**Hand-over note: visit to a laboratory rental firm**

The customer rents out liquid chromatographs by the week and wants a benchtop X-Y fraction collector to go with them: it takes the outflow and drips it into one test tube after another. They would take 1,000 a year. Units are carried about, leaned on, set up by strangers and washed between hires.

What they need:

- 120 round-bottomed tubes in one removable rack, either 12 x 75 or 13 x 150 mm. Full, they weigh 3 kg. It must be impossible to put the rack in the wrong way round.
- Changing from one tube length to the other by hand, without tools. Drops should fall no more than 60 mm to the rim, and nothing may slip down if the user lets go.
- Fractions by time, by drop count or on a detector signal. Nothing may drip between tubes; waste goes to a drain that runs by gravity.
- Travel at 400 mm/s in both directions.
- Bench space 400 deep by 310 wide, under a shelf at 420 mm. One person carries it: 9 kg at most.
- Rough handling without lasting damage: 100 N down or 50 N sideways at its front end, where people lean, 30 N against anything that moves, and 1 N·m on a hand adjuster forced at its stop.
- Liquids are water, buffers, methanol and acetonitrile. Splashes are normal.
- Rack and drain come out for washing without tools.

It connects to:

- sample tube, 2 mm outside
- drain hose, 8 mm outside
- 230 V mains by an IEC C14 inlet, 25 W at most
- nine-pin RS-232, and a terminal for detector, start and marker signals

They will ask for conformity with IEC 61010-1.

The designer's answer:

**What has to move**

I lay out 120 tubes as 12 rows of 10. At 17.5 mm pitch their centres span 192.5 by 157.5 mm. If the rack moved under a fixed outlet, even a bare rack of 206 by 171 mm would sweep 399 by 329 mm. That is wider than the bench space, and moving it fore and aft only would leave 1 mm of depth for the machine. So the rack stands still and the outlet travels. The nozzle runs from 91 to 316 mm from the rear face and 80.5 mm to either side. That covers the last tubes by about 2 mm and reaches a drain behind the rack.

The rack slides in from the front, so I want no legs there. Two arms reach forward from a housing at the rear, a carriage runs under them, and a small head, the dropper, runs across the carriage. A portal with front legs would be stiffer but would stand in the rack's way. The price is a long lever: 100 N at the arm's tip.

**Two tube lengths**

In the rack, the rims stand 107 and 182 mm above the bench. A head fixed high enough for the long tubes would let drops fall over 100 mm into the short ones. The whole head therefore lifts by 70 mm. The fall is then 47 mm for short tubes and 42 mm for long ones, and the carriage clears the long rims by 14 mm.

Posts with a clamp would be simpler, but about 45 N of machine would drop when someone undid it. I use a Tr10x2 screw in a brass nut. Its lead angle is atan(2/(π x 9)) = 4°, well under the friction angle of about 8.5°, so it holds by itself. The thread needs 45 x 4.5 x tan 12.5° = 45 N·mm. With collar and gears I allow 0.1 N·m, or 9 N at a grip 11 mm off centre. A 1:1 pair of mitre gears brings the handwheel to the right side. Full travel takes 35 turns.

Two 12 mm posts guide the lift. The right one runs in two bushes, 85 mm apart in one reamed bore. The left one is held fore and aft only and floats 0.7 mm either way across, so the width of a folded chassis can't bind the lift. With 100 N at the arm's tip, 296.5 mm ahead of the screw that bears it, the posts see 29.7 N·m fore and aft. That is 199 MPa at the 11.5 mm circlip groove if one post took it all, and half that when they share. 303 stainless yields at around 240 MPa.

**Arms that people lean on**

Each arm is a channel of 1.5 mm galvanised steel on a tail plate. Two 4 mm pins, 56 mm apart, set it on the chassis. The tip load puts 100 x 295/56 = 527 N on each. Where the channel meets its tail there is a flat neck, 30.5 mm high: 100 x 273/(1.5 x 30.5²/6) = 117 MPa. DX51D can yield from about 140 MPa, so the margin here is thin.

Sideways, that neck would be hopeless alone. 50 N shared by two arms bends each about its thin side at some 600 MPa. A bridge across both roofs, just ahead of the necks, turns the arms into a frame. Its pins, 17.4 mm apart on the diagonal, carry 25 x 259.5/17.4 = 373 N each, which is 83 MPa of bearing in the sheet. A tie joins the tips.

**Driving a carriage from one end**

Driving both ends needs a second belt and a shaft between them. I drive the right end and let a roller carry the left. Two ball bushes, 70 mm apart, run on a hardened 8 mm rod. A 30 N push at the free end, 225 mm away, loads each with 30 x 225/70 = 96 N, against a rating of 274 N. The carriage hangs by a 4 mm S355 plate with a neck 25 mm wide. The same push twists it at 30 x 236/(0.30 x 25 x 4²) = 59 MPa shear. A corner block ties that plate to both walls of the folded aluminium beam.

A 20-tooth pulley moves the belt 40 mm a turn, so 400 mm/s is 10 turns a second. The NEMA 17 motor holds 0.26 N·m, or 41 N at the 6.37 mm pitch radius, and I count on half, 20 N. Carriage and head weigh about 0.8 kg, and 10 m/s² takes 8 N. The dropper's NEMA 14 gives 9 N by the same reckoning, for a head of about 0.15 kg. Springs set both belts with (27 - 21.5) x 3.4 = 19 N, and then the idlers are locked. Both axes find home at optical switches and run open loop between rubber buffers.

**Getting the drop into the tube**

A three-way PTFE valve on the head sends the flow to waste while the nozzle moves. Below it, drops fall through the beam of an optical fork, boxed in against daylight and splashes.

Funnels centre each tube's foot, and a lid with 13.6 mm holes steadies it. Pads on its skirt leave the funnels' insert 0.2 mm of play in the rack, and the lid has 0.3 mm, so a short tube's rim can stray 1.7 mm and a long one's 2.2 mm. I add 0.5 mm for the rack's seats and 0.4 mm for the base dowels. That makes 2.6 mm for the short tube, where a 4 mm drop in a 10 mm bore allows 3, and 3.1 mm for the long one, whose 11 mm bore allows 3.5. Without the pads the insert would have 0.55 mm of play, and the long tube would stray 3.8 mm. The rack drops over four screw heads that lie 88 mm behind and 76 mm ahead of its middle. Turned round, it would have to sit 12 mm further back, where the pedestal is in its way. It could still be set down on the heads, though, 4 mm high. So a post on each base rail reaches into a notch in the tub's rear corner. A turned rack has no notches there and strikes the posts.

The drain trough snaps into the housing's ledge, and its spout plugs into a sealed sump. It lifts out and leaves the hose behind. The hose falls from 86 to 77 mm on its way to the rear panel.

**Making and wiring 1,000 a year**

Chassis, arms and pedestal are laser-cut and folded, with reamed holes wherever two pieces must line up. Blocks are sawn or milled from bar. Housing, rack and drain trough have closed corners and draining shapes, so they are moulded, with draft along one draw. Wetted pieces are polypropylene, PTFE or stainless steel, with an EPDM seal in the drain, and the housing is flame-retardant polypropylene.

The 24 V supply feeds the drivers (0.5 A), the valve (0.1 A) and a 5 V converter: about 17 W. All electrics ride on the lift, so only a slack earth lead crosses it. A guard hoods the screw and parts the mains from the low voltage. Two flat cables roll in the left arm to feed the carriage.

**Putting it together**

1. Base, posts and gear train.
2. The chassis goes down over the right post. The left guides are tightened where that post stands, and the nut last.
3. Arms and bridge, then the housing slides on over the arms.
4. The carriage runs in from the front and takes three screws.
5. Tie, covers, panels and handwheel.

For service, the fore-and-aft belt's clamp is reached by a key through the right arm's roof, with the arm's cover off. The rear panel stands 60 mm off on its leads.

**Check against the brief**

The model that follows has no grip on the bench and no keeper over the carriage's roller yet. Its upper stop's washer is still 1 mm thick, its drop counter polycarbonate and its control panel ABS. Its release waits for these five, for all that is still to be tested or worked out below, and for the customer's answer on the valve's waste.

- 120 tubes, both lengths, fall under 60 mm: met, 47 mm at worst.
- 3 kg of tubes: met on paper, 30 x 164/8/(240 x 2.2²/6) = 3 MPa in the rack's floor, where polypropylene yields at about 30.
- Rack and drain out without tools: met.
- Rack one way round: met. A turned rack strikes the posts 116 - 105.4 = 10.6 mm short of its place and can't go in. Left there, it stands 4 mm high on the screw heads and 4 mm out beyond the arms.
- Height changed by hand without tools, and held when let go: met.
- Bench space: met without plugs. It is 277 mm wide over the handwheel's grip, 344 mm deep over the sockets, and about 360 mm with the sample tube's bow. Whether the mains and serial plugs and the drain hose's bend fit into the other 40 mm is to be tested; plugs that don't must be angled ones.
- Shelf: met, 381 mm fully raised.
- 9 kg: I hold the design to 7 kg, but my tally of pieces is nearer 7.6 kg. To be weighed.
- 400 mm/s: force is ample on paper; lost steps to be tested.
- 25 W: met on paper. The supply gives 17 W, so an efficiency of 17/25 = 68% is enough, and such supplies reach over 80%.
- 100 N down: to be tested, because of the arm's neck. If the neck stays bent, the arms must be of S250GD, which yields at 250 MPa. Sag is not worked out either.
- 50 N sideways: missed. The strength suffices, with 83 MPa at the bridge pins and about 126 MPa in the right post, but the machine tips: at (75 + 30) x 118/287 = 43 N at full height with full tubes, and at 75 x 118/287 = 31 N there without them. A lever suction cup in the 20 mm under the rack must hold the base down with at least (50 x 287 - 75 x 118)/118 = 47 N; on a wet bench that is to be tested.
- 30 N on the carriage: strength met on paper fore and aft. I estimate that the free end springs about 3 mm, to be measured; that is the price of driving one end. A push on the dropper is to be tested, and so is a lift at the free end, which only its weight holds down: 30 N beats the carriage's 8 N, and near home its flag strikes the switch after 1 mm, so a keeper over the roller must stop it sooner.
- 1 N·m at the wheel: to be tested. The pin bears on the hub, of glass-filled nylon, with about 19 MPa, but the upper stop's 1 mm washer, pressed with some 600 N, bends at 6 x 600 x 1.2/(2π x 3.8 x 1²) = 181 MPa, close to the yield of 304. It must become 1.5 mm thick, which brings that down to 80 MPa.
- Acetonitrile: missed at the control panel and the drop counter. ABS and acrylic craze if splashes are left on them, so the housing and dust cover are polypropylene, flame-retardant round the mains. Glue doesn't hold on that, so the covers of arms and carriage are glass-filled nylon, like the handwheel; their glued joints are to be tested. The control panel, with its glued film and window, must become flame-retardant nylon, and whether so wide a face stays flat in it is to be tested. The counter's polycarbonate crazes too. It must become polypropylene, and its board, now glued in, must then be pressed onto its ribs by foam under the lid. Whether the infrared beam gets through polypropylene is to be tested.
- Water and buffers: to be tested, for splashes that reach the electrics and for rust on the hardened rod and its ball bushes, which would then have to be stainless.
- Drop counting, and fractions by time or detector signal: to be tested.
- Landing in the tube: not shown. If all play in rack and base adds up one way, long tubes leave 3.5 - 3.1 = 0.4 mm for the nozzle's own error, from homing, guides and the arms' squareness, which must still be worked out. The pads on the funnels' insert save (0.55 - 0.2) x 95/48 = 0.7 mm; they are trimmed in the mould after the first shots.
- No drip between tubes: to be tested, since a drop can still hang below the valve.
- Waste by gravity: met for the trough, missed for the valve, whose waste tube rises through the dust cover. I ask the customer: may the chromatograph's pump push waste up these 60 mm, if it falls to the drain from there?
- Connections: met as drawn, with a fitting for 2 mm tube, a union for 8 mm hose, a C14 inlet, a nine-pin socket and an eight-pole terminal. RS-232 traffic is to be tested.
- IEC 61010-1: to be tested. At full height, straight edges would leave a 15 mm gap over the pedestal's front wall, and the handwheel's slot open for 17 mm above the side wall. So the housing's front wall reaches 11 mm further down between the base rails, and the pedestal's walls rise by 5 mm in front, beyond both ends of the trough's basin, and by 20 mm behind the handwheel's slot. That covers the slot and leaves a gap 4 mm high in the middle and 10 mm at the ends, with 8 mm wide slits between. The pedestal's slots for hose and screwdriver lie bare there too, but at 11 and 9 mm wide they keep out the 12 mm test finger. There is no emergency stop; a key disables the motors and the mains switch cuts everything. The risk from spilt solvent and its vapour near the electrics must still be assessed.
- Cost: not costed.

design.py (build123d, millimetres) builds the pieces and their assembly, and ends with product, the parts list, where each made piece names the folder of its shop programs. Its other words: bodies: what moves as one, the first standing still; joins: how the copies of a body hold; joints: a tree, each at 0 in the pose drawn; holds_by: the pair that keeps a setting, or hand, or load; stops: copies that meet at the end of a range; couples: gears, screws, belts and cables; springs: their two ends; cables: drawn only; order: each copy with the way it comes from, and how far; show: about six seconds of the product at work; carries: the load of its use; yearly: how many are made in a year; spec: the ratings, loads, sizes and flows of such a product; drives: what moves each axis; tools: tool points with their payload. Part 1 of 4:

FILE: design.py
"""Benchtop X-Y fraction collector for 120 tubes.

x runs from the rear face to the front, y from left to right, z up from the bench.
A hand-set lift carries the housing and its two arms; the carriage (Y axis) runs fore and aft
under the arms, and the dropper (X axis) runs across the carriage.
"""
import functools
import math

from build123d import *


X, Y, Z = Vector(1, 0, 0), Vector(0, 1, 0), Vector(0, 0, 1)
SIDES = (1, -1)
UP, DOWN = (Align.CENTER, Align.CENTER, Align.MIN), (Align.CENTER, Align.CENTER, Align.MAX)
PITCH = {3: 0.5, 4: 0.7, 6: 1}  # metric coarse threads
CLEAR = {3: 3.4, 4: 4.5}  # clearance holes
CLINCH_HOLE = {3: 4.2, 4: 5.4}
SHEET = 1.5  # chassis, arms, beam; every inside bend radius is one thickness
KEY_WAY = 4  # a hole that lets a hexagon key through
LEAD_IN = 0.4
RUN = 0.05  # running clearance, off the shaft
SLIP = 0.05  # a hole that goes over a pilot pin or bought shaft is reamed this much larger
PILOT_HOLE, PILOT_L = {3: 3.5, 4: 4.5}, 6  # self-clinching pilot pins

# Base
FOOT_D, FOOT_H, FOOT_XS = 20, 4, (18, 307)
RAIL_X0, RAIL_X1, RAIL_Y = 6, 319, 110
RAIL_W, RAIL_H, RAIL_WALL, RAIL_R = 20, 15, 1.5, 2.5
CORE_W, CORE_H, CORE_R = 16, 11.5, 0.5  # a bar in each rail carries its threads and dowels
DOWEL_D, DOWEL_L, DOWEL_XS = 4, 16, (30, 88)  # square the rails to the pedestal
DOWEL_HOLE = 4.1  # over a pair of round dowels, with room for the scatter of their distance
RAIL_TOP = FOOT_H + RAIL_H
PLUG_DOME, PLUG_IN, PLUG_GRIP = 6, 8, 0.06
BASE_T = 2
DECK, SEAT_Z = RAIL_TOP + BASE_T, RAIL_TOP + SHEET  # top of the pedestal's floor, and of the cross members
CROSS_W, CROSS_H, CROSS_TAB, CROSS_HALF = 24, 11, 17, 98
PEDESTAL_X0, PEDESTAL_X1, PEDESTAL_HALF = 6, 99, 118
PEDESTAL_TOP, PEDESTAL_FRONT_TOP = 90.5, 76
FRONT_EAR_H, WHEEL_SHIELD_W, WHEEL_SHIELD_H = 5, 20, 20  # the walls rise where a finger could reach in at full height
PEDESTAL_SCREW_XS, BASE_EARTH_AT = (20, 56), (40, 82)
ACCESS_W = 9  # a slot in the pedestal's left wall lets the lower guide block's screws and their driver through

# Lift
LIFT_DOWN, LIFT_UP = 22, 48
LIFT_X, WHEEL_Z = 25.5, 30.5
POST_X, POST_Y, POST_D, POST_TOP, POST_SCREW, POST_SCREW_L = 35.5, 72, 12, 206, 6, 16
CIRCLIP_GROOVE, CIRCLIP_T, CIRCLIP_SLOT = 11.5, 1, 1.1  # DIN 471 for 12
E_CLIP_GROOVE, E_CLIP_D, E_CLIP_T, E_CLIP_SLOT = 4, 9, 0.7, 0.75  # DIN 6799
BED_W, BED_T, BED_HALF, BED_SCREW_GRID = 50, 10, 98, (40, 184)
BED_Z = RAIL_TOP - BED_T
SHAFT_D, SHAFT_IN, PIN_D, PIN_L = 6, 7.5, 2, 12  # shafts begin SHAFT_IN from the gears' apex
GEAR_M, GEAR_TEETH, GEAR_FACE, GEAR_BACKLASH = 1.25, 16, 4.5, 0.2
HALF_TOOTH = 180 / GEAR_TEETH
GEAR_HUB_D, GEAR_MOUNT, GEAR_PIN = 12, 18, 14.5  # hub face and pin, from the apex
GEAR_CORE_D = 5.2  # the bore as cast, where its two pins meet
THRUST_OD, THRUST_L, THRUST_FLANGE, THRUST_T = 10, 10, 14, 2
ARCH_T, ARCH_LEG, ARCH_LEFT, ARCH_FOOT, ARCH_FOOT_H, ARCH_R = 16, 8, -22, 40, 4, 3.5
ARCH_IN = GEAR_MOUNT + 0.1 + THRUST_T  # inner face of the right leg
ARCH_UNDER = WHEEL_Z + GEAR_MOUNT + 0.2
ARCH_TOP = ARCH_UNDER + ARCH_LEG
ARCH_SCREW_YS, ARCH_THREAD_L = (-18, 36), 7
E_CLIP_Y = ARCH_IN + ARCH_LEG + 0.1  # the clip takes a push on the wheel before the teeth can
GEAR_WINDOW = (16, 27, 4.5)  # in the pedestal's floor: along x, along y, middle y
SCREW_D, SCREW_LEAD, SCREW_ROOT, SCREW_RELIEF_D, SCREW_RELIEF_L = 10, 2, 7.4, 7.2, 3.5  # Tr10x2-7e, DIN 103
COLLAR_D, COLLAR_Z0, COLLAR_Z1 = 14, ARCH_TOP + THRUST_T, 62
NUT_L, NUT_W, NUT_H, NUT_SCREW_Y, NUT_THREAD_L = 30, 25, 16, 7, 8
NUT_Z = COLLAR_Z1 + LIFT_DOWN
SCREW_TOP, STOP_THREAD_L = NUT_Z + NUT_H + LIFT_UP, 11
BUSH_OD, BUSH_L, BLOCK_W, BLOCK_H, BLOCK_SCREW, BLOCK_THREAD_L = 14, 15, 18, 20, 5, 7.8
BLOCK_ZS, BLOCK_FLOAT = (67, 147), 0.7  # the left post floats this far either way across the chassis
BUSH_Z0, BUSH_Z1 = BLOCK_ZS[0] - BLOCK_H / 2, BLOCK_ZS[1] + BLOCK_H / 2  # one block holds both of the right post's bushes in line
BUSH_BLOCK_L, BLOCK_DOWEL_L, BLOCK_DOWEL_IN = 30, 10, 7.5
WHEEL_D, WHEEL_T, WHEEL_Y, WHEEL_WALL, WHEEL_HUB_Y, WHEEL_PIN_Y, WHEEL_ANGLE = 36, 8, 126, 2, 119.8, 123, 45
GRIP_D, GRIP_L, GRIP_R = 9, 18, 11
SHAFT_END = 130

# Housing
HALF, HOUSING_D, HOUSING_Z, SEAM_Z, SLOPE = 125, 76, 42, 321, 35
WALL, CORNER_R, DRAFT = 2.5, 3, 0.6
LEAN = math.tan(math.radians(DRAFT))
SIN, COS = math.sin(math.radians(SLOPE)), math.cos(math.radians(SLOPE))
NOTCH_X, NOTCH_Z0, NOTCH_Z1 = 50, 143, 224
LEDGE_X, LEDGE_Z, LEDGE_HALF, LEDGE_WALL = 103, 114.5, 123, 2.2
CATCH_Y, CATCH_T, CATCH_Z = 109.3, 1.6, 105.5  # webs in the ledge, under which the drain trough snaps
APRON_HALF, APRON_Z = 98, 32  # between the base rails the ledge's front wall reaches further down
SLOT_W = 14
WINDOW_Y, WINDOW_Z0, WINDOW_Z1 = 91.5, 223, 264.3  # the arms pass here
HOUSING_SCREWS = [(y, z) for y in (80, -80) for z in (166, 212)]
REAR_T, REAR_SCREW_Y, REAR_SCREW_ZS = 1, 117, (90, 275)
VENT_L, VENT_W, VENT_PITCH, VENT_COUNT, VENT_ZS = 24, 3, 8, 15, (112, 262)
INLET_AT, INLET_CUT = (35, 152), (27.5, 47.5)  # IEC 60320 C14
SERIAL_AT, SERIAL_CUT, SERIAL_SCREWS = (-22, 228), (20, 11.4), 25  # D-sub 9
SIGNAL_AT, SIGNAL_CUT, SIGNAL_SCREWS = (32, 228), (31, 10), 40

# Control panel: u down the slope from the rear seam, w square to it
PANEL_T, PANEL_L = 15, HOUSING_D / COS
PANEL_BOSS_U, PANEL_BOSS_Y = 18, 104
FACE_U, FILM_L, FILM_W, FILM_T = 42, 68, 200, 0.2  # an unbroken film seals keys and display
BOARD_W = 4.6  # face of the display's board
LCD_Y, LCD_SIZE, LCD_HOLES, LCD_VIEW = -42, (60, 98), (55, 93), (26, 78)  # 2004 module
PANE_T, PANE_LAP = 1, 2.5  # the display's window
KEYS_Y, KEY_PITCH, KEY_W, KEY_H, KEY_HOLE, KEY_PLAY = 50, 17, 6, 9.5, 14, 0.1  # pressed through the film
KEY_BOARD_W = PANEL_T - FILM_T - KEY_PLAY - KEY_H
KEY_BOARD, KEY_BOARD_HOLES, PCB_T = (62, 70), (54, 62), 1.6
KEY_PLUGS = dict(main=(-27.2, 0), display=(0, -30))  # from the key board's middle

# Chassis
WEB_X, CHASSIS_HALF, CHASSIS_Z0, CHASSIS_Z1, CHASSIS_REAR = NOTCH_X - WALL, 93, 57, 228, 10
HAT_Y, HAT_Z0, HAT_BEND_Z0, HAT_Z1 = 121.5, 83, 116, 170
MAIN_Z, MAIN_BOARD, MAIN_HOLES, STANDOFF_L = 235, (110, 90), (100, 80), 10
SUPPLY_Y, SUPPLY_Z, SUPPLY_SIZE, SUPPLY_HOLES, SUPPLY_PITCH = -36.5, 141, (78, 51, 28), 55, 7.62
WASHER_T = 0.5  # under the supply's screws, which may enter it by 2 at most
EARTH_AT, TERMINAL_T, TERMINAL_L, TERMINAL_UP, EARTH_NUT_H, LOCK_WASHER_T = (35, 120), 0.75, 17, 2.15, 3.2, 0.5
MAIN_PLUGS = dict(supply=(-36, 198), y_motor=(49, 218), x_motor=(-49, 251), x_home=(-49, 236), head=(-49, 219), y_home=(-36, 275), panel=(0, 274), serial=(-12, 196), signal=(24, 196))  # y, z
ROOT_SCREWS = [(x, z) for x in (18, 36) for z in (172, 213)]
ROOT_PIN_D, ROOT_PINS = 4, [(27, 164), (27, 220)]  # set each arm level, and bear its moment

# Mains guard: a hood over all that the lift screw sweeps above its nut, and a shelf between the mains and the main board
GUARD_X, GUARD_WALL, HOOD_HALF, HOOD_Z0, HOOD_Z1 = 15.5, 1.5, 10.3, NUT_Z + NUT_H + 0.5, 177.5
GUARD_FOOT_Y, GUARD_STUDS = 21, [(16, 108), (16, 170)]
FENCE_T, FENCE_Y0, FENCE_Y1, FENCE_Z0, FENCE_Z1 = 2, SUPPLY_Y - SUPPLY_PITCH / 2 - 1, 52, 180.5, 189  # its lip comes down between the supply's mains and 24 V terminals
MAINS_D, MAINS_TIE_YS, MAINS_TIE_HOLE = 2, (-14, 3), 3.5  # two ties hold the three cores side by side under the shelf's edge
MAINS_PACK = (3 * MAINS_D, MAINS_D)

# Arms
ARM_Z0, ARM_Z1, ARM_OUT, ARM_END, NOSE_TIP, NOSE_CORNER = NOTCH_Z1, 266, 123, 331, 337, 333
COVER_T, COVER_LIP_Z, COVER_LEDGE, COVER_SCREW, COVER_SCREW_Z = 2, 250, 5, 55, 255
COVER_X = (HOUSING_D + ARM_END) / 2
NOSE_WALL, TONGUE_L, TONGUE_T, TONGUE_Z = 1.6, 3, 1.2, 7
CHANNEL_IN = CHASSIS_HALF + SHEET  # the face that carries the drive
CHANNEL_X0, CHANNEL_X1, CHANNEL_TOP, CHANNEL_FLOOR_Y, CHANNEL_ROOF_Y = 52, 327, 263.5, 111.5, 119
FLOOR_Z = ARM_Z0 + SHEET
TAIL_Z0, TAIL_X1, TAIL_FLANGE_Z, TAIL_TAB_U = 158, 46, (226, 284), (9, 27)
TIE_X, TIE_Z, TIE_H, TIE_T, TIE_TAB, TIE_SCREWS = 327, 239, 9, 2, 21, (7.5, 15.5)
BRIDGE_XS, BRIDGE_GRID, BRIDGE_HOLE, BRIDGE_PIN_D = (51, 72.5), (11, 13.5, 62.5, 107.5), 3.8, 3  # keeps the arms square by two pins and two studs at each end
DUST_HALF, DUST_R, DUST_LIP_Z, DUST_SLOT = 90.4, 4, 252, (190, -60, 8)
DUST_STOP_X, DUST_STOP_Y, DUST_STOP_D = 100, 88.5, 4

# Moving cables
FLAT_T, FLAT_PITCH, MOTOR_CORES, HEAD_CORES = 0.8, 1, 7, 5  # two flat cables, one on the other in the left arm
PACK, HEAD_PACK = (MOTOR_CORES * FLAT_PITCH, 2 * FLAT_T + 0.1), (HEAD_CORES * FLAT_PITCH, FLAT_T + 0.1)  # wide, thick
CABLE_PORT, CABLE_PORT_D, CABLE_Y, DROP_X = (25.5, 247), 14, 101.5, 75  # DROP_X: where they pass down the left bracket
CLIP_L, CLIP_WALL, CLIP_PLAY, FLOOR_CLIP_XS, BEAM_CLIP_YS = 12, 0.8, 0.4, (100, 188), (-64, -2)
TRAY_X0, TRAY_X1, TRAY_W, TRAY_H = 196, 322, 9.4, 3.5  # keeps the rolling loop off the roller's track
LOOP_X, LOOP_Y, HEAD_CABLE_Z = 202, 49, 216.5  # where the two loops begin to turn
STRAP_W, STRAP_T, STRAP_NOTCH = 2.5, 1, 3.5  # cable ties hold the loops' moving ends

# Belt drives, GT2
BELT_PITCH, BELT_W, BELT_BACK, BELT_LAND, BELT_OFF = 2, 6, 0.38, 0.25, 6  # BELT_OFF: its middle from the motor plate
PULLEY_TEETH, PULLEY_L, PULLEY_D, IDLER_D, IDLER_W = 20, 16, 16, 16, 8.5
PULLEY_R = PULLEY_TEETH * BELT_PITCH / (2 * math.pi)
BELT_SEAT = 6.75  # the belt's back from the pulley's axis
CLAMP_L, CLAMP_T, CLAMP_IN, CLAMP_OUT, CLAMP_SCREW, CLAMP_SCREW_OFF, CLAMP_GAP = 24, 3, 3, 11.5, 4.5, 8, 0.6
# Each idler's slide runs on two studs; studs, spring and idler all lie on the belt's middle line, so nothing turns or tips it
SLIDE_HALF, SLIDE_SLOT, SLIDE_TRAVEL, SLIDE_END = 4.5, 3.2, 3, -51
SLIDE_GUIDE, SLIDE_HOOK, SLIDE_LOCK = -13, -37, -45  # along the belt from the idler: the spring's fixed stud, its moving stud, the lock
SPRING_D, SPRING_WIRE, SPRING_SPAN = 5, 0.8, SLIDE_GUIDE - SLIDE_HOOK + 3
STUD_L, AXLE_L, SHORT_STUD_L, RACE_L = 10, 15, 6, 9
NEMA17 = dict(side=42.3, length=34, holes=31, front=8, rear=9, shaft=24, deep=4.5)
NEMA14 = dict(side=35, length=28, holes=26, front=7, rear=8, shaft=22, deep=4)
PILOT_D, MOTOR_SHAFT_D, MOTOR_FLAT = 22, 5, 2

# Y axis
Y_RANGE = (-5, 220)  # from buffer to buffer
Y_MOTOR_X, Y_MOTOR_Z, Y_SPAN = 25.5, 253, 294
Y_IDLER_X = Y_MOTOR_X + Y_SPAN
Y_ROD_D, Y_ROD_Y, Y_ROD_X0, Y_ROD_X1 = 8, 106, 0.2, 328.5
Y_BLOCK_X0, Y_BLOCK_X1, Y_BLOCK_W = 10, 104, 18
Y_BUSH_OD, Y_BUSH_L = 15, 24  # a linear ball bush in each end of the block's one bore; their middles lie 70 apart
PAD_X0, PAD_X1, PAD_H, PAD_R = 51, 76, 2, 3  # the belt is clamped on a pad, so that the block's ends pass under pulley and idler
Y_BLOCK_TOP = Y_MOTOR_Z - BELT_SEAT
Y_ROD_Z = Y_BLOCK_TOP - PAD_H - Y_BLOCK_W / 2
FIN_X0, FIN_T, FIN_H = 77, 6.5, 4  # on the pad; the carriage hangs from it
Y_CLAMP_X, HANGER_SCREW_XS, HANGER_SCREW_Z, HANGER_SINK = 63.5, (81, 90, 99), 246, 6.72
Y_SERVICE = 130  # the carriage's place when its belt clamp is undone
Y_BUFFER, X_BUFFER = (Y_ROD_D, 13, Y_ROD_X1 - Y_BLOCK_X1 - Y_RANGE[1]), (6, 9, 18.5)  # bore, outside, length
Y_SENSOR_X, SHELF_Z, SHELF_X0, SHELF_Y = 45, 251, 48, 99  # the shelf trips the home switch 3 behind zero
TONGUE_XS, SHELF_TIE_X = (76, 90), 85.5
SENSOR_SCREWS, SENSOR_GAP, SENSOR_BASE = (10, 17), 5, 2.5
ROLLER_X, ROLLER_D, ROLLER_W, ROLLER_L, ROLLER_HUB, SLEEVE_D, SLEEVE_L = 62, 16, 4, 8.8, 7, 5, 9.2
ROLLER_Z = FLOOR_Z + ROLLER_D / 2

# Carriage
BEAM_X0, BEAM_X1, BEAM_Z0, BEAM_Z1, BEAM_LIP_Z, BEAM_HALF = 57, 82, 149, 221, 180, 116
BEAM_CUT_Y, BEAM_CUT_Z = -84, 186  # room for the X motor's screws
BRACKET_T, BRACKET_FLANGE_Y, BRACKET_FLANGE_Z, BRACKET_SCREW_Y, BRACKET_SCREW_ZS = 3, 101, 183, 106.5, (193, 214)
# At the right end a thick plate and a corner block, screwed to both walls of the beam, hold the carriage square
HANGER_T, HANGER_X0, HANGER_Z0, HANGER_Z1 = 4, 50, 226, 251
CORNER_T, CORNER_Z0, CORNER_THREAD_L, CORNER_SCREW_YS, CORNER_SCREW_ZS = 14, 177, 7.5, (105, 111), (180, 212.5)
CORNER_GRID, EAR_Y, EAR_Z = (14, 19, 69.5, 207.5), 100, 183.5  # the plate's screws; the beam's lip rises in an ear
END_Z0, END_Z1, END_FOOT_X, END_FOOT_Z, END_WALL, END_RIM = 148, 222, 112, 186, 1.8, 1.2
END_PEG_D, END_PEG_HOLE, END_PEGS = 2.8, 3.2, [(63, 155), (77, 191)]
END_PAD_X, END_PAD_L = 106, 24  # the left cover's foot bears on the X motor
MAGNET_D, MAGNET_T, MAGNETS = 8, 2, [(71, 166), (74, 213.5)]
X_MOTOR_Y, X_MOTOR_Z, X_SPAN = -103, 167, 208
X_IDLER_Y = X_MOTOR_Y + X_SPAN
X_ROD_D, X_ROD_X, X_ROD_ZS = 6, 66.5, (187.5, 206.5)
X_TRAVEL, X_SENSOR_X = 80.5, 75
LIP_IN = BEAM_X1 - SHEET

# Dropper
HEAD_Y, NOZZLE_X = 3, 96
SLIDER_X0, SLIDER_X1, SLIDER_FOOT_X, SLIDER_TOP, SLIDER_HALF = 61.5, 71.5, 78, 212, 17
SLIDER_Z, SLIDER_THREAD_L, SLIDER_BEVEL = X_MOTOR_Z + BELT_SEAT, 7.8, 3
PLATE_Z, PLATE_SCREW_X, PLATE_SCREW_Y, FLAG_Y = 186, 74.8, 13.5, -29.5
VALVE_Z, VALVE_W, VALVE_L, COIL_L = PLATE_Z + SHEET, 20, 14, 17
VALVE_TAB_X, VALVE_TAB_W, VALVE_SCREW_ZS = 85.5, 9, (194.5, 202.5)
ANCHOR_X, ANCHOR_END, HEAD_TIE_Y = 79.5, 8, 3.5  # a flange on the valve's tab takes the flat cable
PORT_D, PORT_DEPTH, FITTING_D, FITTING_L, TUBE_D = 6.35, 5, 8, 8, 2  # 1/4-28 flat-bottom ports
COUNTER_Z, COUNTER_FACE, COUNTER_WALL, COUNTER_RIB, PLUG_ROOM = 153.5, 5, 1.2, 1, 4
FORK_L, FORK_W, FORK_H, FORK_GAP, FORK_BASE, FORK_TIP, FORK_Z = 18.6, 5, 15.2, 10, 4, 2.5, 7  # the drops fall through its beam, FORK_TIP behind its tips
COUNTER_BOARD_Y = FORK_H - FORK_TIP
COUNTER_BACK = COUNTER_BOARD_Y + PCB_T + PLUG_ROOM
GASKET_T, GASKET_SQUEEZE, GASKET_LAP = 2, 0.7, 1  # closed-cell EPDM foam between the counter's rim and its lid, which seats on the bosses
LID_Y = COUNTER_BACK + GASKET_T - GASKET_SQUEEZE
COUNTER_OUTLINE = (-11.5, 8, 15, 14, 31)  # from the drop's path: rear, front, front of the foot; heights of foot and top
COUNTER_SCREWS, COUNTER_BOSS_D, COUNTER_SEAT = [(-8.5, 15), (5, 15)], 4.4, (-1.75, 10.9)
LEADS_X, LEADS_NOTCH, LEADS_CLIP_Z = -1.75, 8.5, 8  # the leads come down the lid, through a clip, and turn up into the counter's underside in a drip loop
HEAD_PLUGS, HEAD_PLUG_H, HEAD_PLUG_MOUTH = dict(main=(1, 25), valve=(-6.4, 25)), 2.95, 2.5  # JST SH side entry, opening downward

# Rack and drain
RACK_X, RACK_L, RACK_W, RACK_TOP, RACK_WALL, RACK_DRAFT, RACK_R = 217.5, 226, 246, 89, 2.2, 1, 3
RACK_FLOOR, LID_RIM, LID_T, LID_SINK = 5, 1.5, 2.5, 2.5
RACK_H = RACK_TOP - LID_RIM - SEAT_Z
RACK_SEATS = (-88, 76)  # unequal, so that the rack seats one way round only
RACK_POST_X, RACK_POST_D, RACK_POST_L, RACK_POST_TOP = 112, 8, 15, RAIL_TOP + 19  # a sleeve under a screw's head on each rail stops a turned rack
SOCKET_D, SOCKET_MOUTH, SOCKET_LEAD, SOCKET_RIBS, RIB_T, RIB_COUNT = 8, 14, 3.2, 6, 1.2, 5
ROWS, COLUMNS, TUBE_PITCH, TUBE_HOLE = 12, 10, 17.5, 13.6  # for 12 and 13 mm test tubes
HOLDER_H, HOLDER_T, HOLDER_FOOT_D = 10, 2, 2.4
HOLDER_PAD, HOLDER_PAD_AT, HOLDER_PAD_W, HOLDER_PAD_H = 0.35, 84, 10, 3  # pads at the foot of its skirt leave it 0.2 of play in the tub
FUNNEL_RIDGE, FUNNEL_DEPTH, FUNNEL_LAND = 0.6, 5, 1  # square funnels at 45 degrees that meet each other
RIB_YS = [(k - RIB_COUNT // 2) * 2 * TUBE_PITCH for k in range(RIB_COUNT)]
DRAIN_X, DRAIN_TOP, DRAIN_W, DRAIN_HALF, DRAIN_WALL = 88.5, 116, 24, 105, 1.5
DRAIN_LIP_X, DRAIN_LIP_FALL = 102, 1.2  # the front rim slopes into the basin
DRAIN_DEPTHS = (12, 16)
# The trough's spout plugs into a sump on the chassis, so that the trough lifts out and leaves the hose behind
SPOUT_X, SPOUT_Y, SPOUT_D, SPOUT_BORE, SPOUT_DEPTH, SPOUT_LEAD = 86, 47, 9, 6, 24, 0.8
SUMP_X1, SUMP_W, SUMP_H, SUMP_TOP, SUMP_BORE, SUMP_DEPTH = 95, 25, 25, 99, 9.4, 18
SUMP_SCREW_Y, SUMP_PILOT, SUMP_PILOT_L = 6.5, 2.3, 13
SEAL_BORE, SEAL_CORD, SEAL_GROOVE_D, SEAL_GROOVE_W, SEAL_DOWN = 8.5, 2, 12.2, 2.6, 3.5  # an O-ring in the sump's mouth, squeezed by a fifth
OUTLET_D, OUTLET_PITCH, OUTLET_CORE, OUTLET_THREAD_L, OUTLET_Z = 9.728, 25.4 / 28, 8.8, 9, 86  # Rp 1/8, ISO 7-1
HOOK_W, HOOK_T, HOOK_GAP, HOOK_BARB, HOOK_LEAD, HOOK_WINDOW = 8, 1.2, 0.4, 0.8, 3.4, (10, 3)
UNION_THREAD, UNION_L, UNION_BORE = 7, 18, 5
# The 8 mm drain hose rides on the lift and falls all the way: from a union on the sump, through a gland in the chassis, and out of the rear panel
HOSE_D, HOSE_Y, HOSE_R, GLAND_Z, HOSE_Z, HOSE_PORT_D, HOSE_SLOT = 8, -47, 30, 82, 77, 12, 11
GLAND_D, GLAND_PITCH, GLAND_THREAD, GLAND_H, GLAND_NUT_H = 16, 1.5, 7, 23, 5


# Sketch and hole helpers

def side(y):
    return Plane.XZ.offset(-y)


def front(x):
    return Plane.YZ.offset(x)


def plan(z):
    return Plane.XY.offset(z)


def facing(point, way, across=None):
    """A place whose z points along way."""
    return Location(Plane(origin=point, x_dir=across, z_dir=way))


def outline(plane, corners):
    """A polygon; a corner with a third number is rounded by that radius."""
    with BuildSketch(plane) as sketch:
        Polygon(*[tuple(c[:2]) for c in corners], align=None)
        for u, v, *radius in corners:
            if radius and radius[0]:
                fillet(sketch.vertices().sort_by_distance((u, v, 0))[0], radius[0])
    return sketch.sketch


def panel(plane, u0, u1, v0, v1, radius=0):
    return outline(plane, [(u0, v0, radius), (u1, v0, radius), (u1, v1, radius), (u0, v1, radius)])


def folded(plane, path, t):
    """The section of a sheet t thick that lies to the left of path, with square bends of inside radius t."""
    ways = [(Vector(b) - Vector(a)).normalized() for a, b in zip(path, path[1:])]
    near, far = [], []
    for k, point in enumerate(path):
        a, b = ways[max(k - 1, 0)], ways[min(k, len(ways) - 1)]
        turn = round(a.cross(b).Z)
        across = Vector(point) + Z.cross(a + b if turn else a) * t
        near.append((*point, {1: 2 * t, 0: 0, -1: t}[turn]))
        far.append((across.X, across.Y, {1: t, 0: 0, -1: 2 * t}[turn]))
    return outline(plane, near + far[::-1])


def holes(points, way, d, depth, lead_in=0):
    """Holes into the face that looks along way."""
    with Locations(*[facing(p, way) for p in points]):
        Cylinder(d / 2, depth, align=DOWN, mode=Mode.SUBTRACT)
        if lead_in:
            Cone(d / 2, d / 2 + lead_in, lead_in, align=DOWN, mode=Mode.SUBTRACT)


def tapped(points, way, d, depth):
    """Blind threads; the tap drill runs two pitches further."""
    holes(points, way, d, depth)
    holes(points, way, d - PITCH[d], depth + 2 * PITCH[d])


def boss(point, way, d, height, mode=Mode.ADD):
    """A moulded boss or core hole that stands along way, d across at its tip."""
    with Locations(facing(point, way)):
        Cone(d / 2 + height * LEAN, d / 2, height, align=UP, mode=mode)


def turned(profile):
    """A body of revolution about z through (radius, z) corners."""
    with BuildPart() as part:
        revolve(outline(Plane.XZ, profile), Axis.Z)
    return part.part


def grid(du, dv, u=0, v=0):
    return [(u + a * du / 2, v + b * dv / 2) for a in SIDES for b in SIDES]


# Base

CROSS_XS = [RACK_X + seat for seat in RACK_SEATS]
RAIL_SCREW_XS = (*PEDESTAL_SCREW_XS, *CROSS_XS)


def make_base_rail():
    with BuildPart() as rail:
        with BuildSketch(front(RAIL_X0)):
            RectangleRounded(RAIL_W, RAIL_H, RAIL_R)
            RectangleRounded(RAIL_W - 2 * RAIL_WALL, RAIL_H - 2 * RAIL_WALL, RAIL_R - RAIL_WALL, mode=Mode.SUBTRACT)
        extrude(amount=RAIL_X1 - RAIL_X0)
        holes([(x, 0, RAIL_H / 2) for x in (*RAIL_SCREW_XS, RACK_POST_X)], Z, CLEAR[4], RAIL_WALL)
        holes([(x, 0, RAIL_H / 2) for x in DOWEL_XS], Z, DOWEL_HOLE, RAIL_WALL)
    return rail.part


CORE_X0, CORE_X1 = RAIL_X0 + PLUG_IN, RAIL_X1 - PLUG_IN - 1  # it stops on the rear plug


def make_rail_core():
    with BuildPart() as core:
        extrude(panel(front(CORE_X0), -CORE_W / 2, CORE_W / 2, -CORE_H, 0, CORE_R), CORE_X1 - CORE_X0, dir=X)
        holes([(x, 0, 0) for x in (*RAIL_SCREW_XS, RACK_POST_X)], Z, 4, CORE_H)
        holes([(x, 0, 0) for x in DOWEL_XS], Z, DOWEL_D, CORE_H, LEAD_IN)
    return core.part


def make_cross_member():
    with BuildPart() as member:
        a = CROSS_W / 2
        extrude(folded(side(0), [(a, -CROSS_H), (a, 0), (-a, 0), (-a, -CROSS_H)], SHEET), CROSS_HALF, both=True)
        extrude(panel(plan(0), -CROSS_TAB / 2, CROSS_TAB / 2, -RAIL_Y - RAIL_W / 2, RAIL_Y + RAIL_W / 2, 2), SHEET, dir=-Z)
        holes([(0, s * RAIL_Y, 0) for s in SIDES], Z, CLEAR[4], SHEET)
    return member.part


POST_FEET = [(POST_X, s * POST_Y) for s in SIDES]
ARCH_FEET = [(LIFT_X, y) for y in ARCH_SCREW_YS]
BED_SCREWS = grid(*BED_SCREW_GRID, POST_X)
DOWELS = [(x, s * RAIL_Y) for s in SIDES for x in DOWEL_XS]
PEDESTAL_BUSH_OD = 8


def make_pedestal():
    t, x0, x1, y = BASE_T, PEDESTAL_X0, PEDESTAL_X1, PEDESTAL_HALF
    relief, seam = 3 * t, t + 0.5
    with BuildPart() as pedestal:
        extrude(folded(side(0), [(x0, PEDESTAL_TOP), (x0, RAIL_TOP), (x1, RAIL_TOP), (x1, PEDESTAL_FRONT_TOP)], t), y - relief, both=True)
        extrude(folded(front(x0 + relief), [(-y, PEDESTAL_TOP), (-y, RAIL_TOP), (y, RAIL_TOP), (y, PEDESTAL_TOP)], t), x1 - x0 - 2 * relief, dir=X)
        for s in SIDES:  # the side walls overlap the end walls at the corners
            extrude(panel(side(s * y), x0, x1, RAIL_TOP + relief, PEDESTAL_TOP), t, dir=-Y * s)
        for x, top in ((x0, PEDESTAL_TOP), (x1 - t, PEDESTAL_FRONT_TOP)):
            extrude(panel(front(x), seam - y, y - seam, RAIL_TOP + relief, top), t, dir=X)
        for s in SIDES:  # ears beyond the ends of the trough's basin
            extrude(panel(front(x1 - t), s * (DRAIN_HALF + 1), s * (y - seam), PEDESTAL_FRONT_TOP - 1, PEDESTAL_FRONT_TOP + FRONT_EAR_H), t, dir=X)
        extrude(panel(side(y), LIFT_X - WHEEL_SHIELD_W / 2, LIFT_X + WHEEL_SHIELD_W / 2, PEDESTAL_TOP - 5, PEDESTAL_TOP + WHEEL_SHIELD_H, 3), t, dir=-Y)  # behind the handwheel's slot
        holes([(x, s * RAIL_Y, DECK) for x in PEDESTAL_SCREW_XS for s in SIDES] + [(*p, DECK) for p in ARCH_FEET + BED_SCREWS], Z, CLEAR[4], t)
        holes([(*p, DECK) for p in POST_FEET], Z, POST_D, t)  # the posts dowel the lift bed to it
        holes([(*p, DECK) for p in DOWELS], Z, DOWEL_HOLE, t)
        long, wide, middle = GEAR_WINDOW
        extrude(panel(plan(DECK), LIFT_X - long / 2, LIFT_X + long / 2, middle - wide / 2, middle + wide / 2, 2), t, dir=-Z, mode=Mode.SUBTRACT)
        holes([(LIFT_X, y, WHEEL_Z)], Y, PEDESTAL_BUSH_OD, t)
        with BuildSketch(front(x0)), Locations((HOSE_Y, PEDESTAL_TOP)):  # the drain hose comes down in it
            SlotCenterToCenter(2 * (PEDESTAL_TOP - HOSE_Z + LIFT_DOWN), HOSE_SLOT, rotation=90)
        extrude(amount=t, mode=Mode.SUBTRACT)
        with BuildSketch(side(-y)), Locations((POST_X, BLOCK_ZS[0])):
            SlotCenterToCenter(2 * BLOCK_SCREW, ACCESS_W, rotation=90)
        extrude(amount=t, dir=Y, mode=Mode.SUBTRACT)
        holes([(x0, *BASE_EARTH_AT)], -X, 4, t)
    return pedestal.part


# Lift

def make_lift_bed():
    with BuildPart() as bed:
        Box(BED_W, 2 * BED_HALF, BED_T, align=DOWN)
        holes([(x - POST_X, y, 0) for x, y in POST_FEET], Z, POST_D, BED_T, LEAD_IN)
        holes([(BED_W / 2, y, -BED_T / 2) for _, y in POST_FEET], X, POST_SCREW, BED_W / 2)
        holes([(x - POST_X, y, 0) for x, y in ARCH_FEET], Z, CLEAR[4], BED_T)
        holes([(x - POST_X, y, 0) for x, y in BED_SCREWS], Z, 4, BED_T)
    return bed.part


POST_L = POST_TOP - BED_Z
POST_GROOVE, SHAFT_GROOVE = (DECK + CIRCLIP_T - CIRCLIP_SLOT - BED_Z, CIRCLIP_SLOT, CIRCLIP_GROOVE), (E_CLIP_Y, E_CLIP_SLOT, E_CLIP_GROOVE)  # start, width, diameter


def groove(start, width, d):
    """A groove for a retaining ring, round z."""
    revolve(panel(Plane.XZ, d / 2, d, start, start + width), Axis.Z, mode=Mode.SUBTRACT)


def make_post():
    with BuildPart() as post:
        add(guide_rod(POST_D - RUN, POST_L, []))
        groove(*POST_GROOVE)
    return post.part


def arch_corners():
    """The gear block's outline, y and z from the gears' apex."""
    floor, under, top, right = DECK - WHEEL_Z, ARCH_UNDER - WHEEL_Z, ARCH_TOP - WHEEL_Z, ARCH_IN + ARCH_LEG
    return [(ARCH_LEFT, floor), (ARCH_LEFT + ARCH_LEG, floor), (ARCH_LEFT + ARCH_LEG, under, ARCH_R), (ARCH_IN, under, ARCH_R), (ARCH_IN, floor), (ARCH_FOOT, floor),
            (ARCH_FOOT, floor + ARCH_FOOT_H), (right, floor + ARCH_FOOT_H, ARCH_R), (right, top, 2), (ARCH_LEFT, top, 2)]


def make_gear_block():
    with BuildPart() as block:
        extrude(outline(front(0), arch_corners()), ARCH_T / 2, both=True)
        holes([(0, 0, ARCH_TOP - WHEEL_Z)], Z, THRUST_OD, ARCH_LEG, LEAD_IN)
        holes([(0, ARCH_IN, 0)], -Y, THRUST_OD, ARCH_FOOT - ARCH_IN)
        tapped([(0, ARCH_SCREW_YS[0], DECK - WHEEL_Z)], -Z, 4, ARCH_THREAD_L)
        holes([(0, ARCH_SCREW_YS[1], DECK - WHEEL_Z)], -Z, 4, ARCH_FOOT_H)
    return block.part


def cone_point(along, above):
    """Radius and height of a point that lies along the 45 degree pitch cone and above it."""
    return (along + above) / math.sqrt(2), (along - above) / math.sqrt(2)


GEAR_CONE = GEAR_M * GEAR_TEETH / math.sqrt(2)
GEAR_TOE = 1 - GEAR_FACE / GEAR_CONE


def tooth_gap(size):
    """One gap between teeth on the back cone, as the involute of the equivalent spur gear, scaled about the apex."""
    r, base = GEAR_CONE, GEAR_CONE * math.cos(math.radians(20))
    involute = lambda radius: math.tan(math.acos(base / radius)) - math.acos(base / radius)
    half = lambda radius: (math.pi * GEAR_M + GEAR_BACKLASH) / (4 * r) + involute(max(radius, base)) - involute(r) - 0.2 * max(base - radius, 0) / r

    def point(radius, s):
        out, high = cone_point(r, radius * math.cos(half(radius)) - r)
        return Vector(out, s * radius * math.sin(half(radius)), high) * size
    root, tip = r - 1.25 * GEAR_M, r + 1.3 * GEAR_M
    return Wire([Edge.make_three_point_arc(point(root, 1), point(r, 1), point(tip, 1)), Edge.make_line(point(tip, 1), point(tip, -1)),
                 Edge.make_three_point_arc(point(tip, -1), point(r, -1), point(root, -1)), Edge.make_line(point(root, -1), point(root, 1))])


GEAR_MEET = GEAR_MOUNT - 5


def mitre_gear_casting():
    tip, toe, heel = cone_point(GEAR_CONE, GEAR_M), cone_point(GEAR_CONE, -2.2 * GEAR_M), cone_point(GEAR_CONE, -1.9 * GEAR_M)
    toe, toe_tip = [v * GEAR_TOE for v in toe], [v * GEAR_TOE for v in tip]
    hub, core = GEAR_HUB_D / 2, GEAR_CORE_D / 2
    with BuildPart() as gear:
        revolve(outline(Plane.XZ, [(core + 0.25, toe[1]), toe, toe_tip, tip, heel, (hub + 0.2, heel[1]), (hub, GEAR_MOUNT), (core + 0.25, GEAR_MOUNT), (core, GEAR_MEET)]), Axis.Z)
        with PolarLocations(0, GEAR_TEETH):
            add(Solid.make_loft([tooth_gap(GEAR_TOE - 0.05), tooth_gap(1.05)], ruled=True), mode=Mode.SUBTRACT)
    return gear.part


def make_mitre_gear():
    with BuildPart() as gear:
        add(mitre_gear_casting())
        holes([(0, 0, GEAR_MOUNT)], Z, SHAFT_D, GEAR_MOUNT, LEAD_IN)
        holes([(GEAR_HUB_D / 2 + 1, 0, GEAR_PIN)], X, PIN_D, GEAR_HUB_D + 2)
    return gear.part


def make_lift_screw():
    r, collar, thread, root, relief = (SHAFT_D - RUN) / 2, COLLAR_D / 2, SCREW_D / 2, SCREW_ROOT / 2, SCREW_RELIEF_D / 2
    z0, z1, top = COLLAR_Z0 - WHEEL_Z, COLLAR_Z1 - WHEEL_Z, SCREW_TOP - WHEEL_Z
    with BuildPart() as screw:
        revolve(outline(Plane.XZ, [(0, SHAFT_IN), (r - LEAD_IN, SHAFT_IN), (r, SHAFT_IN + LEAD_IN), (r, z0), (collar, z0), (collar, z1), (relief, z1), (relief, z1 + SCREW_RELIEF_L),
                                   (thread, z1 + SCREW_RELIEF_L), (thread, top - thread + root), (root, top), (0, top)]), Axis.Z)
        tapped([(0, 0, top)], Z, 4, STOP_THREAD_L)
        holes([(0, 0, top)], Z, 4, 1, LEAD_IN)
        holes([(r + 1, 0, GEAR_PIN)], X, PIN_D, SHAFT_D + 2)
    return screw.part


def make_cross_shaft():
    r = (SHAFT_D - RUN) / 2
    with BuildPart() as shaft:
        with Locations((0, 0, SHAFT_IN)):
            Cylinder(r, SHAFT_END - SHAFT_IN, align=UP)
        chamfer(shaft.edges().filter_by(GeomType.CIRCLE), LEAD_IN)
        groove(*SHAFT_GROOVE)
        holes([(r + 1, 0, z) for z in (GEAR_PIN, WHEEL_PIN_Y)], X, PIN_D, SHAFT_D + 2)
    return shaft.part


def handwheel_moulding():
    r, face, hub = WHEEL_D / 2, WHEEL_T - WHEEL_WALL, WHEEL_HUB_Y - WHEEL_Y
    with BuildPart() as wheel:
        revolve(outline(Plane.XZ, [(0, WHEEL_T), (r - 0.2, WHEEL_T, 2), (r, 0), (r - WHEEL_WALL, 0), (r - WHEEL_WALL - 0.2, face), (GEAR_HUB_D / 2 + 0.2, face),
                                   (GEAR_HUB_D / 2, hub), (0, hub)]), Axis.Z)
        boss((GRIP_R, 0, face), Z, GRIP_D, WHEEL_WALL + GRIP_L)
        fillet(wheel.edges().group_by(Axis.Z)[-1], 2)
        boss((GRIP_R, 0, face), Z, GRIP_D - 2 * WHEEL_WALL, GRIP_L, Mode.SUBTRACT)
        boss((0, 0, hub), Z, SHAFT_D - RUN / 2, face - hub, Mode.SUBTRACT)
        holes([(0, 0, hub)], -Z, SHAFT_D + 0.2, LEAD_IN, LEAD_IN)
    return wheel.part


def make_handwheel():
    with BuildPart() as wheel:
        add(handwheel_moulding())
        holes([(GEAR_HUB_D / 2 + 1, 0, WHEEL_PIN_Y - WHEEL_Y)], X, PIN_D, GEAR_HUB_D + 2)
    return wheel.part


NUT_FACE = WEB_X - SHEET - LIFT_X


def make_lift_nut():
    with BuildPart() as nut:
        extrude(panel(plan(0), NUT_FACE - NUT_L, NUT_FACE, -NUT_W / 2, NUT_W / 2), NUT_H)
        holes([(0, 0, NUT_H)], Z, SCREW_D, NUT_H)
        tapped([(NUT_FACE, s * NUT_SCREW_Y, NUT_H / 2) for s in SIDES], X, 4, NUT_THREAD_L)
    return nut.part


BLOCK_FACE = CHASSIS_HALF - SHEET - POST_Y
BLOCK_L = BLOCK_FACE + BLOCK_W / 2
GUIDE_SCREW_ZS = [z + s * BLOCK_SCREW for z in BLOCK_ZS for s in (-1, 1)]
BUSH_DOWEL_ZS, BUSH_SCREW_ZS = GUIDE_SCREW_ZS[::3], GUIDE_SCREW_ZS[1:3]


def block_section(z, length):
    return panel(plan(z), -BLOCK_W / 2, BLOCK_W / 2, BLOCK_FACE - length, BLOCK_FACE)


def make_bush_block():
    """One bore, reamed in one pass, takes both bushes; two dowels set it upright on the chassis."""
    with BuildPart() as block:
        extrude(block_section(BUSH_Z0, BUSH_BLOCK_L), BUSH_Z1 - BUSH_Z0, dir=Z)
        for z, way in ((BUSH_Z1, Z), (BUSH_Z0, -Z)):
            holes([(0, 0, z)], way, BUSH_OD, (BUSH_Z1 - BUSH_Z0) / 2, LEAD_IN)
        tapped([(0, BLOCK_FACE, z) for z in BUSH_SCREW_ZS], Y, 4, BLOCK_THREAD_L)
        for d, depth, lead_in in ((DOWEL_D, BLOCK_DOWEL_IN + 0.5, LEAD_IN), (DOWEL_D - 0.2, BLOCK_DOWEL_IN + 1, 0)):  # reamed, and drilled
            holes([(0, BLOCK_FACE, z) for z in BUSH_DOWEL_ZS], Y, d, depth, lead_in)
    return block.part


def make_guide_block():
    """Holds the left post fore and aft only, so that the width of the folded chassis can't bind the lift. It takes its place from the post, and is screwed tight there."""
    with BuildPart() as block:
        extrude(block_section(0, BLOCK_L), BLOCK_H / 2, both=True)
        tapped([(0, BLOCK_FACE, s * BLOCK_SCREW) for s in SIDES], Y, 4, BLOCK_THREAD_L)
        with BuildSketch():
            SlotCenterToCenter(2 * BLOCK_FLOAT, POST_D, rotation=90)
        extrude(amount=BLOCK_H / 2, both=True, mode=Mode.SUBTRACT)
        chamfer(block.faces().sort_by(Axis.Z)[0].inner_wires()[0].edges(), LEAD_IN)
    return block.part


# Chassis and housing

STANDOFFS = grid(*MAIN_HOLES, 0, MAIN_Z)
NUT_SCREWS = [(s * NUT_SCREW_Y, NUT_Z + NUT_H / 2) for s in SIDES]
SUPPLY_SCREWS = [(SUPPLY_Y, SUPPLY_Z + s * SUPPLY_HOLES / 2) for s in SIDES]
BLOCK_SCREWS = [(s, z) for s, zs in zip(SIDES, (BUSH_SCREW_ZS, GUIDE_SCREW_ZS)) for z in zs]  # side, height
SUMP_SCREWS = [(SPOUT_Y + s * SUMP_SCREW_Y, SUMP_TOP - SUMP_H / 2) for s in SIDES]


def make_chassis():
    t, y, top = SHEET, CHASSIS_HALF, MAIN_Z + MAIN_BOARD[1] / 2 + 3
    with BuildPart() as chassis:
        extrude(folded(plan(CHASSIS_Z0), [(CHASSIS_REAR, -y), (WEB_X, -y), (WEB_X, y), (CHASSIS_REAR, y)], t), CHASSIS_Z1 - CHASSIS_Z0, dir=Z)
        extrude(panel(front(WEB_X), -MAIN_BOARD[0] / 2 - 2, MAIN_BOARD[0] / 2 + 2, CHASSIS_Z1 - 10, top, 3), t, dir=-X)
        for s in SIDES:  # flanges for the rear panel; their tails hang behind the pedestal
            path = [(CHASSIS_REAR, s * y), (REAR_T + t, s * y), (REAR_T + t, s * HAT_Y)]
            extrude(folded(plan(HAT_BEND_Z0), path[::s], t), HAT_Z1 - HAT_BEND_Z0, dir=Z)
            extrude(outline(front(REAR_T), [(s * (y + 8), HAT_BEND_Z0), (s * (y + 8), HAT_Z0, 3), (s * HAT_Y, HAT_Z0, 3), (s * HAT_Y, HAT_BEND_Z0)]), t, dir=X)
            holes([(REAR_T, s * REAR_SCREW_Y, REAR_SCREW_ZS[0])], -X, CLINCH_HOLE[3], t)
            holes([(x, s * y, z) for x, z in ROOT_SCREWS], Y * s, CLINCH_HOLE[4], t)
            holes([(x, s * y, z) for x, z in ROOT_PINS], Y * s, PILOT_HOLE[ROOT_PIN_D], t)
            holes([(POST_X, s * y, z) for hand, z in BLOCK_SCREWS if hand == s], Y * s, CLEAR[4], t)
        holes([(POST_X, y, z) for z in BUSH_DOWEL_ZS], Y, DOWEL_HOLE, t)
        for points, d in ((STANDOFFS + HOUSING_SCREWS, CLINCH_HOLE[3]), (NUT_SCREWS, CLEAR[4]), (SUPPLY_SCREWS + SUMP_SCREWS, CLEAR[3]), (GUARD_STUDS, 3), ([EARTH_AT], 4), ([(HOSE_Y, GLAND_Z)], GLAND_D + 0.2)):
            holes([(WEB_X, *p) for p in points], X, d, t)
    return chassis.part


GUARD_BASE = WEB_X - SHEET
MAINS_X = GUARD_X + MAINS_PACK[0] / 2  # the middle core
FENCE_LEAN = (GUARD_BASE - GUARD_X - MAINS_PACK[0]) * LEAN  # what the draft has taken off each face of the shelf where the ties are
MAINS_TIE_HOLES = [(GUARD_X + MAINS_PACK[0] + STRAP_T, y, FENCE_Z1) for y in MAINS_TIE_YS]


def screw_hood(inset, past=0):
    """The hood over the lift screw, inset from its outside; past carries it on through the open end over the nut."""
    with BuildPart() as hood:
        extrude(panel(front(GUARD_BASE), inset - HOOD_HALF, HOOD_HALF - inset, HOOD_Z0 - past, HOOD_Z1 - inset), GUARD_BASE - GUARD_X - inset, dir=-X, taper=DRAFT)
    return hood.part


def guard_moulding():
    y0, y1, z0, z1, t, base = FENCE_Y0, FENCE_Y1, FENCE_Z0, FENCE_Z1, FENCE_T, front(GUARD_BASE)
    with BuildPart() as guard:
        extrude(outline(base, [(y0, z0), (-HOOD_HALF, z0), (-HOOD_HALF, HOOD_Z0), (GUARD_FOOT_Y, HOOD_Z0, 2), (GUARD_FOOT_Y, z0, 2), (y1, z0, 2), (y1, z1), (y0, z1)]), GUARD_WALL, dir=-X, taper=DRAFT)
        extrude(outline(base, [(y0, z0), (y0 + t, z0), (y0 + t, z1 - t), (y1, z1 - t), (y1, z1), (y0, z1)]), GUARD_BASE - GUARD_X, dir=-X, taper=DRAFT)
        add(screw_hood(0))
        add(screw_hood(GUARD_WALL, 5), mode=Mode.SUBTRACT)
        holes([(GUARD_BASE, *p) for p in GUARD_STUDS], X, 3.2, GUARD_WALL)
    return guard.part


def make_mains_guard():
    with BuildPart() as guard:
        add(guard_moulding())
        holes(MAINS_TIE_HOLES, Z, MAINS_TIE_HOLE, FENCE_T)
    return guard.part


def housing_body(inset, past=0):
    """The housing with its drain ledge, inset from the outside; past carries it on through the open top, bottom and rear."""
    wide = lambda x, half=HALF - inset: half - x * LEAN
    low = lambda x: HOUSING_Z + x * LEAN - past
    high = lambda x: SEAM_Z - x * SIN / COS + past
    face, notch, run = HOUSING_D - inset, NOTCH_X - inset, (HOUSING_D - NOTCH_X) * LEAN
    thin = inset * LEDGE_WALL / WALL
    ledge, start, radius = LEDGE_X - thin, HOUSING_D - 2 * CORNER_R, CORNER_R - inset
    with BuildPart() as tower:
        extrude(outline(side(0), [(-past, low(-past)), (face, low(face)), (face, NOTCH_Z0 - inset - run), (notch, NOTCH_Z0 - inset), (notch, NOTCH_Z1 + inset),
                                  (face, NOTCH_Z1 + inset + run), (face, high(face)), (-past, high(-past))]), HALF + 1, both=True)
        extrude(outline(plan(0), [(-past, -wide(-past)), (face, -wide(face), radius), (face, wide(face), radius), (-past, wide(-past))]), 2 * SEAM_Z, dir=Z, mode=Mode.INTERSECT)
    with BuildPart() as skirt:
        half = LEDGE_HALF - thin
        extrude(outline(side(0), [(start, low(start)), (ledge, low(ledge)), (ledge, ledge_top(ledge)), (start, ledge_top(start))]), HALF, both=True)
        extrude(outline(plan(0), [(start, -wide(start, half)), (ledge, -wide(ledge, half), radius), (ledge, wide(ledge, half), radius), (start, wide(start, half))]), SEAM_Z, dir=Z, mode=Mode.INTERSECT)
    return tower.part + skirt.part


def ledge_top(x):
    return LEDGE_Z - (x - HOUSING_D) * LEAN


def arm_window(s):
    """The opening through which an arm leaves the housing."""
    x0, x1, run = WEB_X - 1, HOUSING_D + 1, (HOUSING_D - WEB_X + 2) * LEAN
    with BuildPart() as window:
        extrude(outline(plan(0), [(x0, s * WINDOW_Y), (x1, s * (WINDOW_Y + run)), (x1, s * (HALF - WALL - x1 * LEAN)), (x0, s * (HALF - WALL - x0 * LEAN))]), SEAM_Z, dir=Z)
        extrude(outline(side(0), [(x0, WINDOW_Z0), (x1, WINDOW_Z0 + run), (x1, WINDOW_Z1 - run), (x0, WINDOW_Z1)]), HALF, both=True, mode=Mode.INTERSECT)
    return window.part


def wheel_slot(reach):
    """The slot in the right wall that comes down over the handwheel's hub."""
    top = WHEEL_Z + LIFT_DOWN
    with BuildPart() as slot:
        with BuildSketch(side(HALF - WALL - 1)):
            with Locations((LIFT_X, top - LIFT_DOWN / 2)):
                SlotCenterToCenter(LIFT_DOWN, SLOT_W, rotation=90)
        extrude(amount=reach, dir=Y)
    return slot.part


def catch_webs():
    """Two webs across the ledge, from its front wall to the housing's."""
    x0, x1 = HOUSING_D - WALL, LEDGE_X - LEDGE_WALL
    with BuildPart() as webs:
        for s in SIDES:
            extrude(panel(front(x1), s * CATCH_Y, s * (CATCH_Y + CATCH_T), CATCH_Z, LEDGE_Z + 1), x1 - x0, dir=-X, taper=DRAFT)
        add(housing_body(0), mode=Mode.INTERSECT)
    return webs.part

def make_housing():
    with BuildPart() as housing:
        add(housing_body(0))
        add([housing_body(WALL, 5), *map(arm_window, SIDES), wheel_slot(5)], mode=Mode.SUBTRACT)
        add(catch_webs())
        extrude(panel(front(LEDGE_X - LEDGE_WALL), -APRON_HALF, APRON_HALF, APRON_Z, HOUSING_Z + 5, 3), LEDGE_WALL, dir=X, taper=DRAFT)
        holes([(NOTCH_X, *p) for p in HOUSING_SCREWS], X, CLEAR[3], WALL)
        holes([(NOTCH_X, *SUPPLY_SCREWS[0])], X, 9, WALL)
    return housing.part


def panel_body(inset):
    """The control panel's wedge, inset from its outside."""
    a, b, u = HALF - inset, HALF - inset - HOUSING_D * LEAN, PANEL_L - inset / COS
    with BuildPart() as wedge:
        extrude(outline(plan(0), [(inset, -a), (PANEL_L + 5, -b), (PANEL_L + 5, b), (inset, a)]), PANEL_T - inset, dir=Z, taper=1)
        split(bisect_by=Plane((u, 0, 0), z_dir=(-COS, 0, -SIN)))
        if not inset:
            fillet(wedge.faces().sort_by(Axis.X)[-1].edges().sort_by(SortBy.LENGTH)[:2], CORNER_R)
            fillet(wedge.edges().group_by(Axis.Z)[-1], 1)
    return wedge.part


KEY_PLACES = [(FACE_U + i * KEY_PITCH, KEYS_Y + k * KEY_PITCH) for i in (-1, 0, 1) for k in (-1, 0, 1)]
LCD_SCREWS, KEY_BOARD_SCREWS = grid(*LCD_HOLES, FACE_U, LCD_Y), grid(*KEY_BOARD_HOLES, FACE_U, KEYS_Y)


def face_openings(w):
    with BuildSketch(plan(w)) as openings:
        with Locations((FACE_U, LCD_Y)):
            RectangleRounded(*LCD_VIEW, 1)
        with Locations(*KEY_PLACES):
            Circle(KEY_HOLE / 2)
    return openings.sketch


def pane_outline(w, gap=0):
    with BuildSketch(plan(w)) as pane, Locations((FACE_U, LCD_Y)):
        RectangleRounded(*[size + 2 * (PANE_LAP + gap) for size in LCD_VIEW], 2 + gap)
    return pane.sketch


def film_outline(w, gap=0):
    return panel(plan(w), FACE_U - FILM_L / 2 - gap, FACE_U + FILM_L / 2 + gap, -FILM_W / 2 - gap, FILM_W / 2 + gap, 4 + gap)


def make_control_panel():
    under = PANEL_T - WALL
    with BuildPart() as cap:
        add(panel_body(0))
        add(panel_body(WALL), mode=Mode.SUBTRACT)
        extrude(film_outline(PANEL_T, 0.3), FILM_T, dir=-Z, mode=Mode.SUBTRACT)
        extrude(pane_outline(PANEL_T, 0.2), FILM_T + PANE_T, dir=-Z, mode=Mode.SUBTRACT)
        extrude(face_openings(PANEL_T), WALL, dir=-Z, mode=Mode.SUBTRACT)
        for points, d, pilot, end in ((LCD_SCREWS, 5, 1.8, BOARD_W), (KEY_BOARD_SCREWS, 5, 1.8, KEY_BOARD_W), ([(PANEL_BOSS_U, s * PANEL_BOSS_Y) for s in SIDES], 6.2, 2.3, 0)):
            for p in points:
                boss((*p, under), -Z, d, under - end)
                boss((*p, end), Z, pilot - 0.1, under - end, Mode.SUBTRACT)
    return cap.part


def make_panel_film():
    with BuildPart() as film:
        extrude(film_outline(0), FILM_T, dir=Z)
    return film.part


def make_display_window():
    with BuildPart() as pane:
        extrude(pane_outline(0), PANE_T, dir=Z)
    return pane.part


SOCKET_SCREWS = [(y + s * apart / 2, z) for (y, z), apart in ((SERIAL_AT, SERIAL_SCREWS), (SIGNAL_AT, SIGNAL_SCREWS)) for s in SIDES]
REAR_SCREWS = [(s * REAR_SCREW_Y, z) for s in SIDES for z in REAR_SCREW_ZS]


def make_rear_panel():
    with BuildPart() as rear:
        with BuildSketch(front(0)):
            with Locations((0, (HOUSING_Z + SEAM_Z - 1) / 2)):
                RectangleRounded(2 * (HALF - WALL) - 0.6, SEAM_Z - HOUSING_Z - 1, 1)
            with Locations(*[(0, z) for z in VENT_ZS]), GridLocations(VENT_PITCH, 0, VENT_COUNT, 1):
                SlotOverall(VENT_L, VENT_W, rotation=90, mode=Mode.SUBTRACT)
            for at, cut in ((INLET_AT, INLET_CUT), (SERIAL_AT, SERIAL_CUT), (SIGNAL_AT, SIGNAL_CUT)):
                with Locations(at):
                    RectangleRounded(*cut, 2, mode=Mode.SUBTRACT)
            with Locations((HOSE_Y, HOSE_Z)):
                Circle(HOSE_PORT_D / 2, mode=Mode.SUBTRACT)
            with Locations(*REAR_SCREWS, *SOCKET_SCREWS):
                Circle(CLEAR[3] / 2, mode=Mode.SUBTRACT)
            with Locations((Y_ROD_Y, Y_ROD_Z)):  # the Y rod ends here, and is drawn out this way
                Circle(Y_ROD_D / 2 + 0.75, mode=Mode.SUBTRACT)
        extrude(amount=REAR_T)
    return rear.part


# Arms

TIE_HOLES = [(TIE_X - back, TIE_Z) for back in TIE_SCREWS]
BRIDGE_PINS, BRIDGE_STUDS = grid(*BRIDGE_GRID)[::3], grid(*BRIDGE_GRID)[1:3]  # on the two diagonals
COVER_SCREWS = [(COVER_X + s * COVER_SCREW, COVER_SCREW_Z) for s in SIDES]
Y_MOTOR_SCREWS = grid(NEMA17["holes"], NEMA17["holes"], Y_MOTOR_X, Y_MOTOR_Z)
Y_SENSOR_SCREWS = [(Y_SENSOR_X, SHELF_Z + up) for up in SENSOR_SCREWS]
Y_CLAMP_SCREWS = [(Y_CLAMP_X + s * CLAMP_SCREW, CHANNEL_IN + BELT_OFF + CLAMP_SCREW_OFF) for s in SIDES]
PANEL_PLACE = Location((0, 0, SEAM_Z), (0, SLOPE, 0))


def on_slope(u, w):
    """x and z of a point given in the control panel's directions."""
    return u * COS + w * SIN, SEAM_Z - u * SIN + w * COS
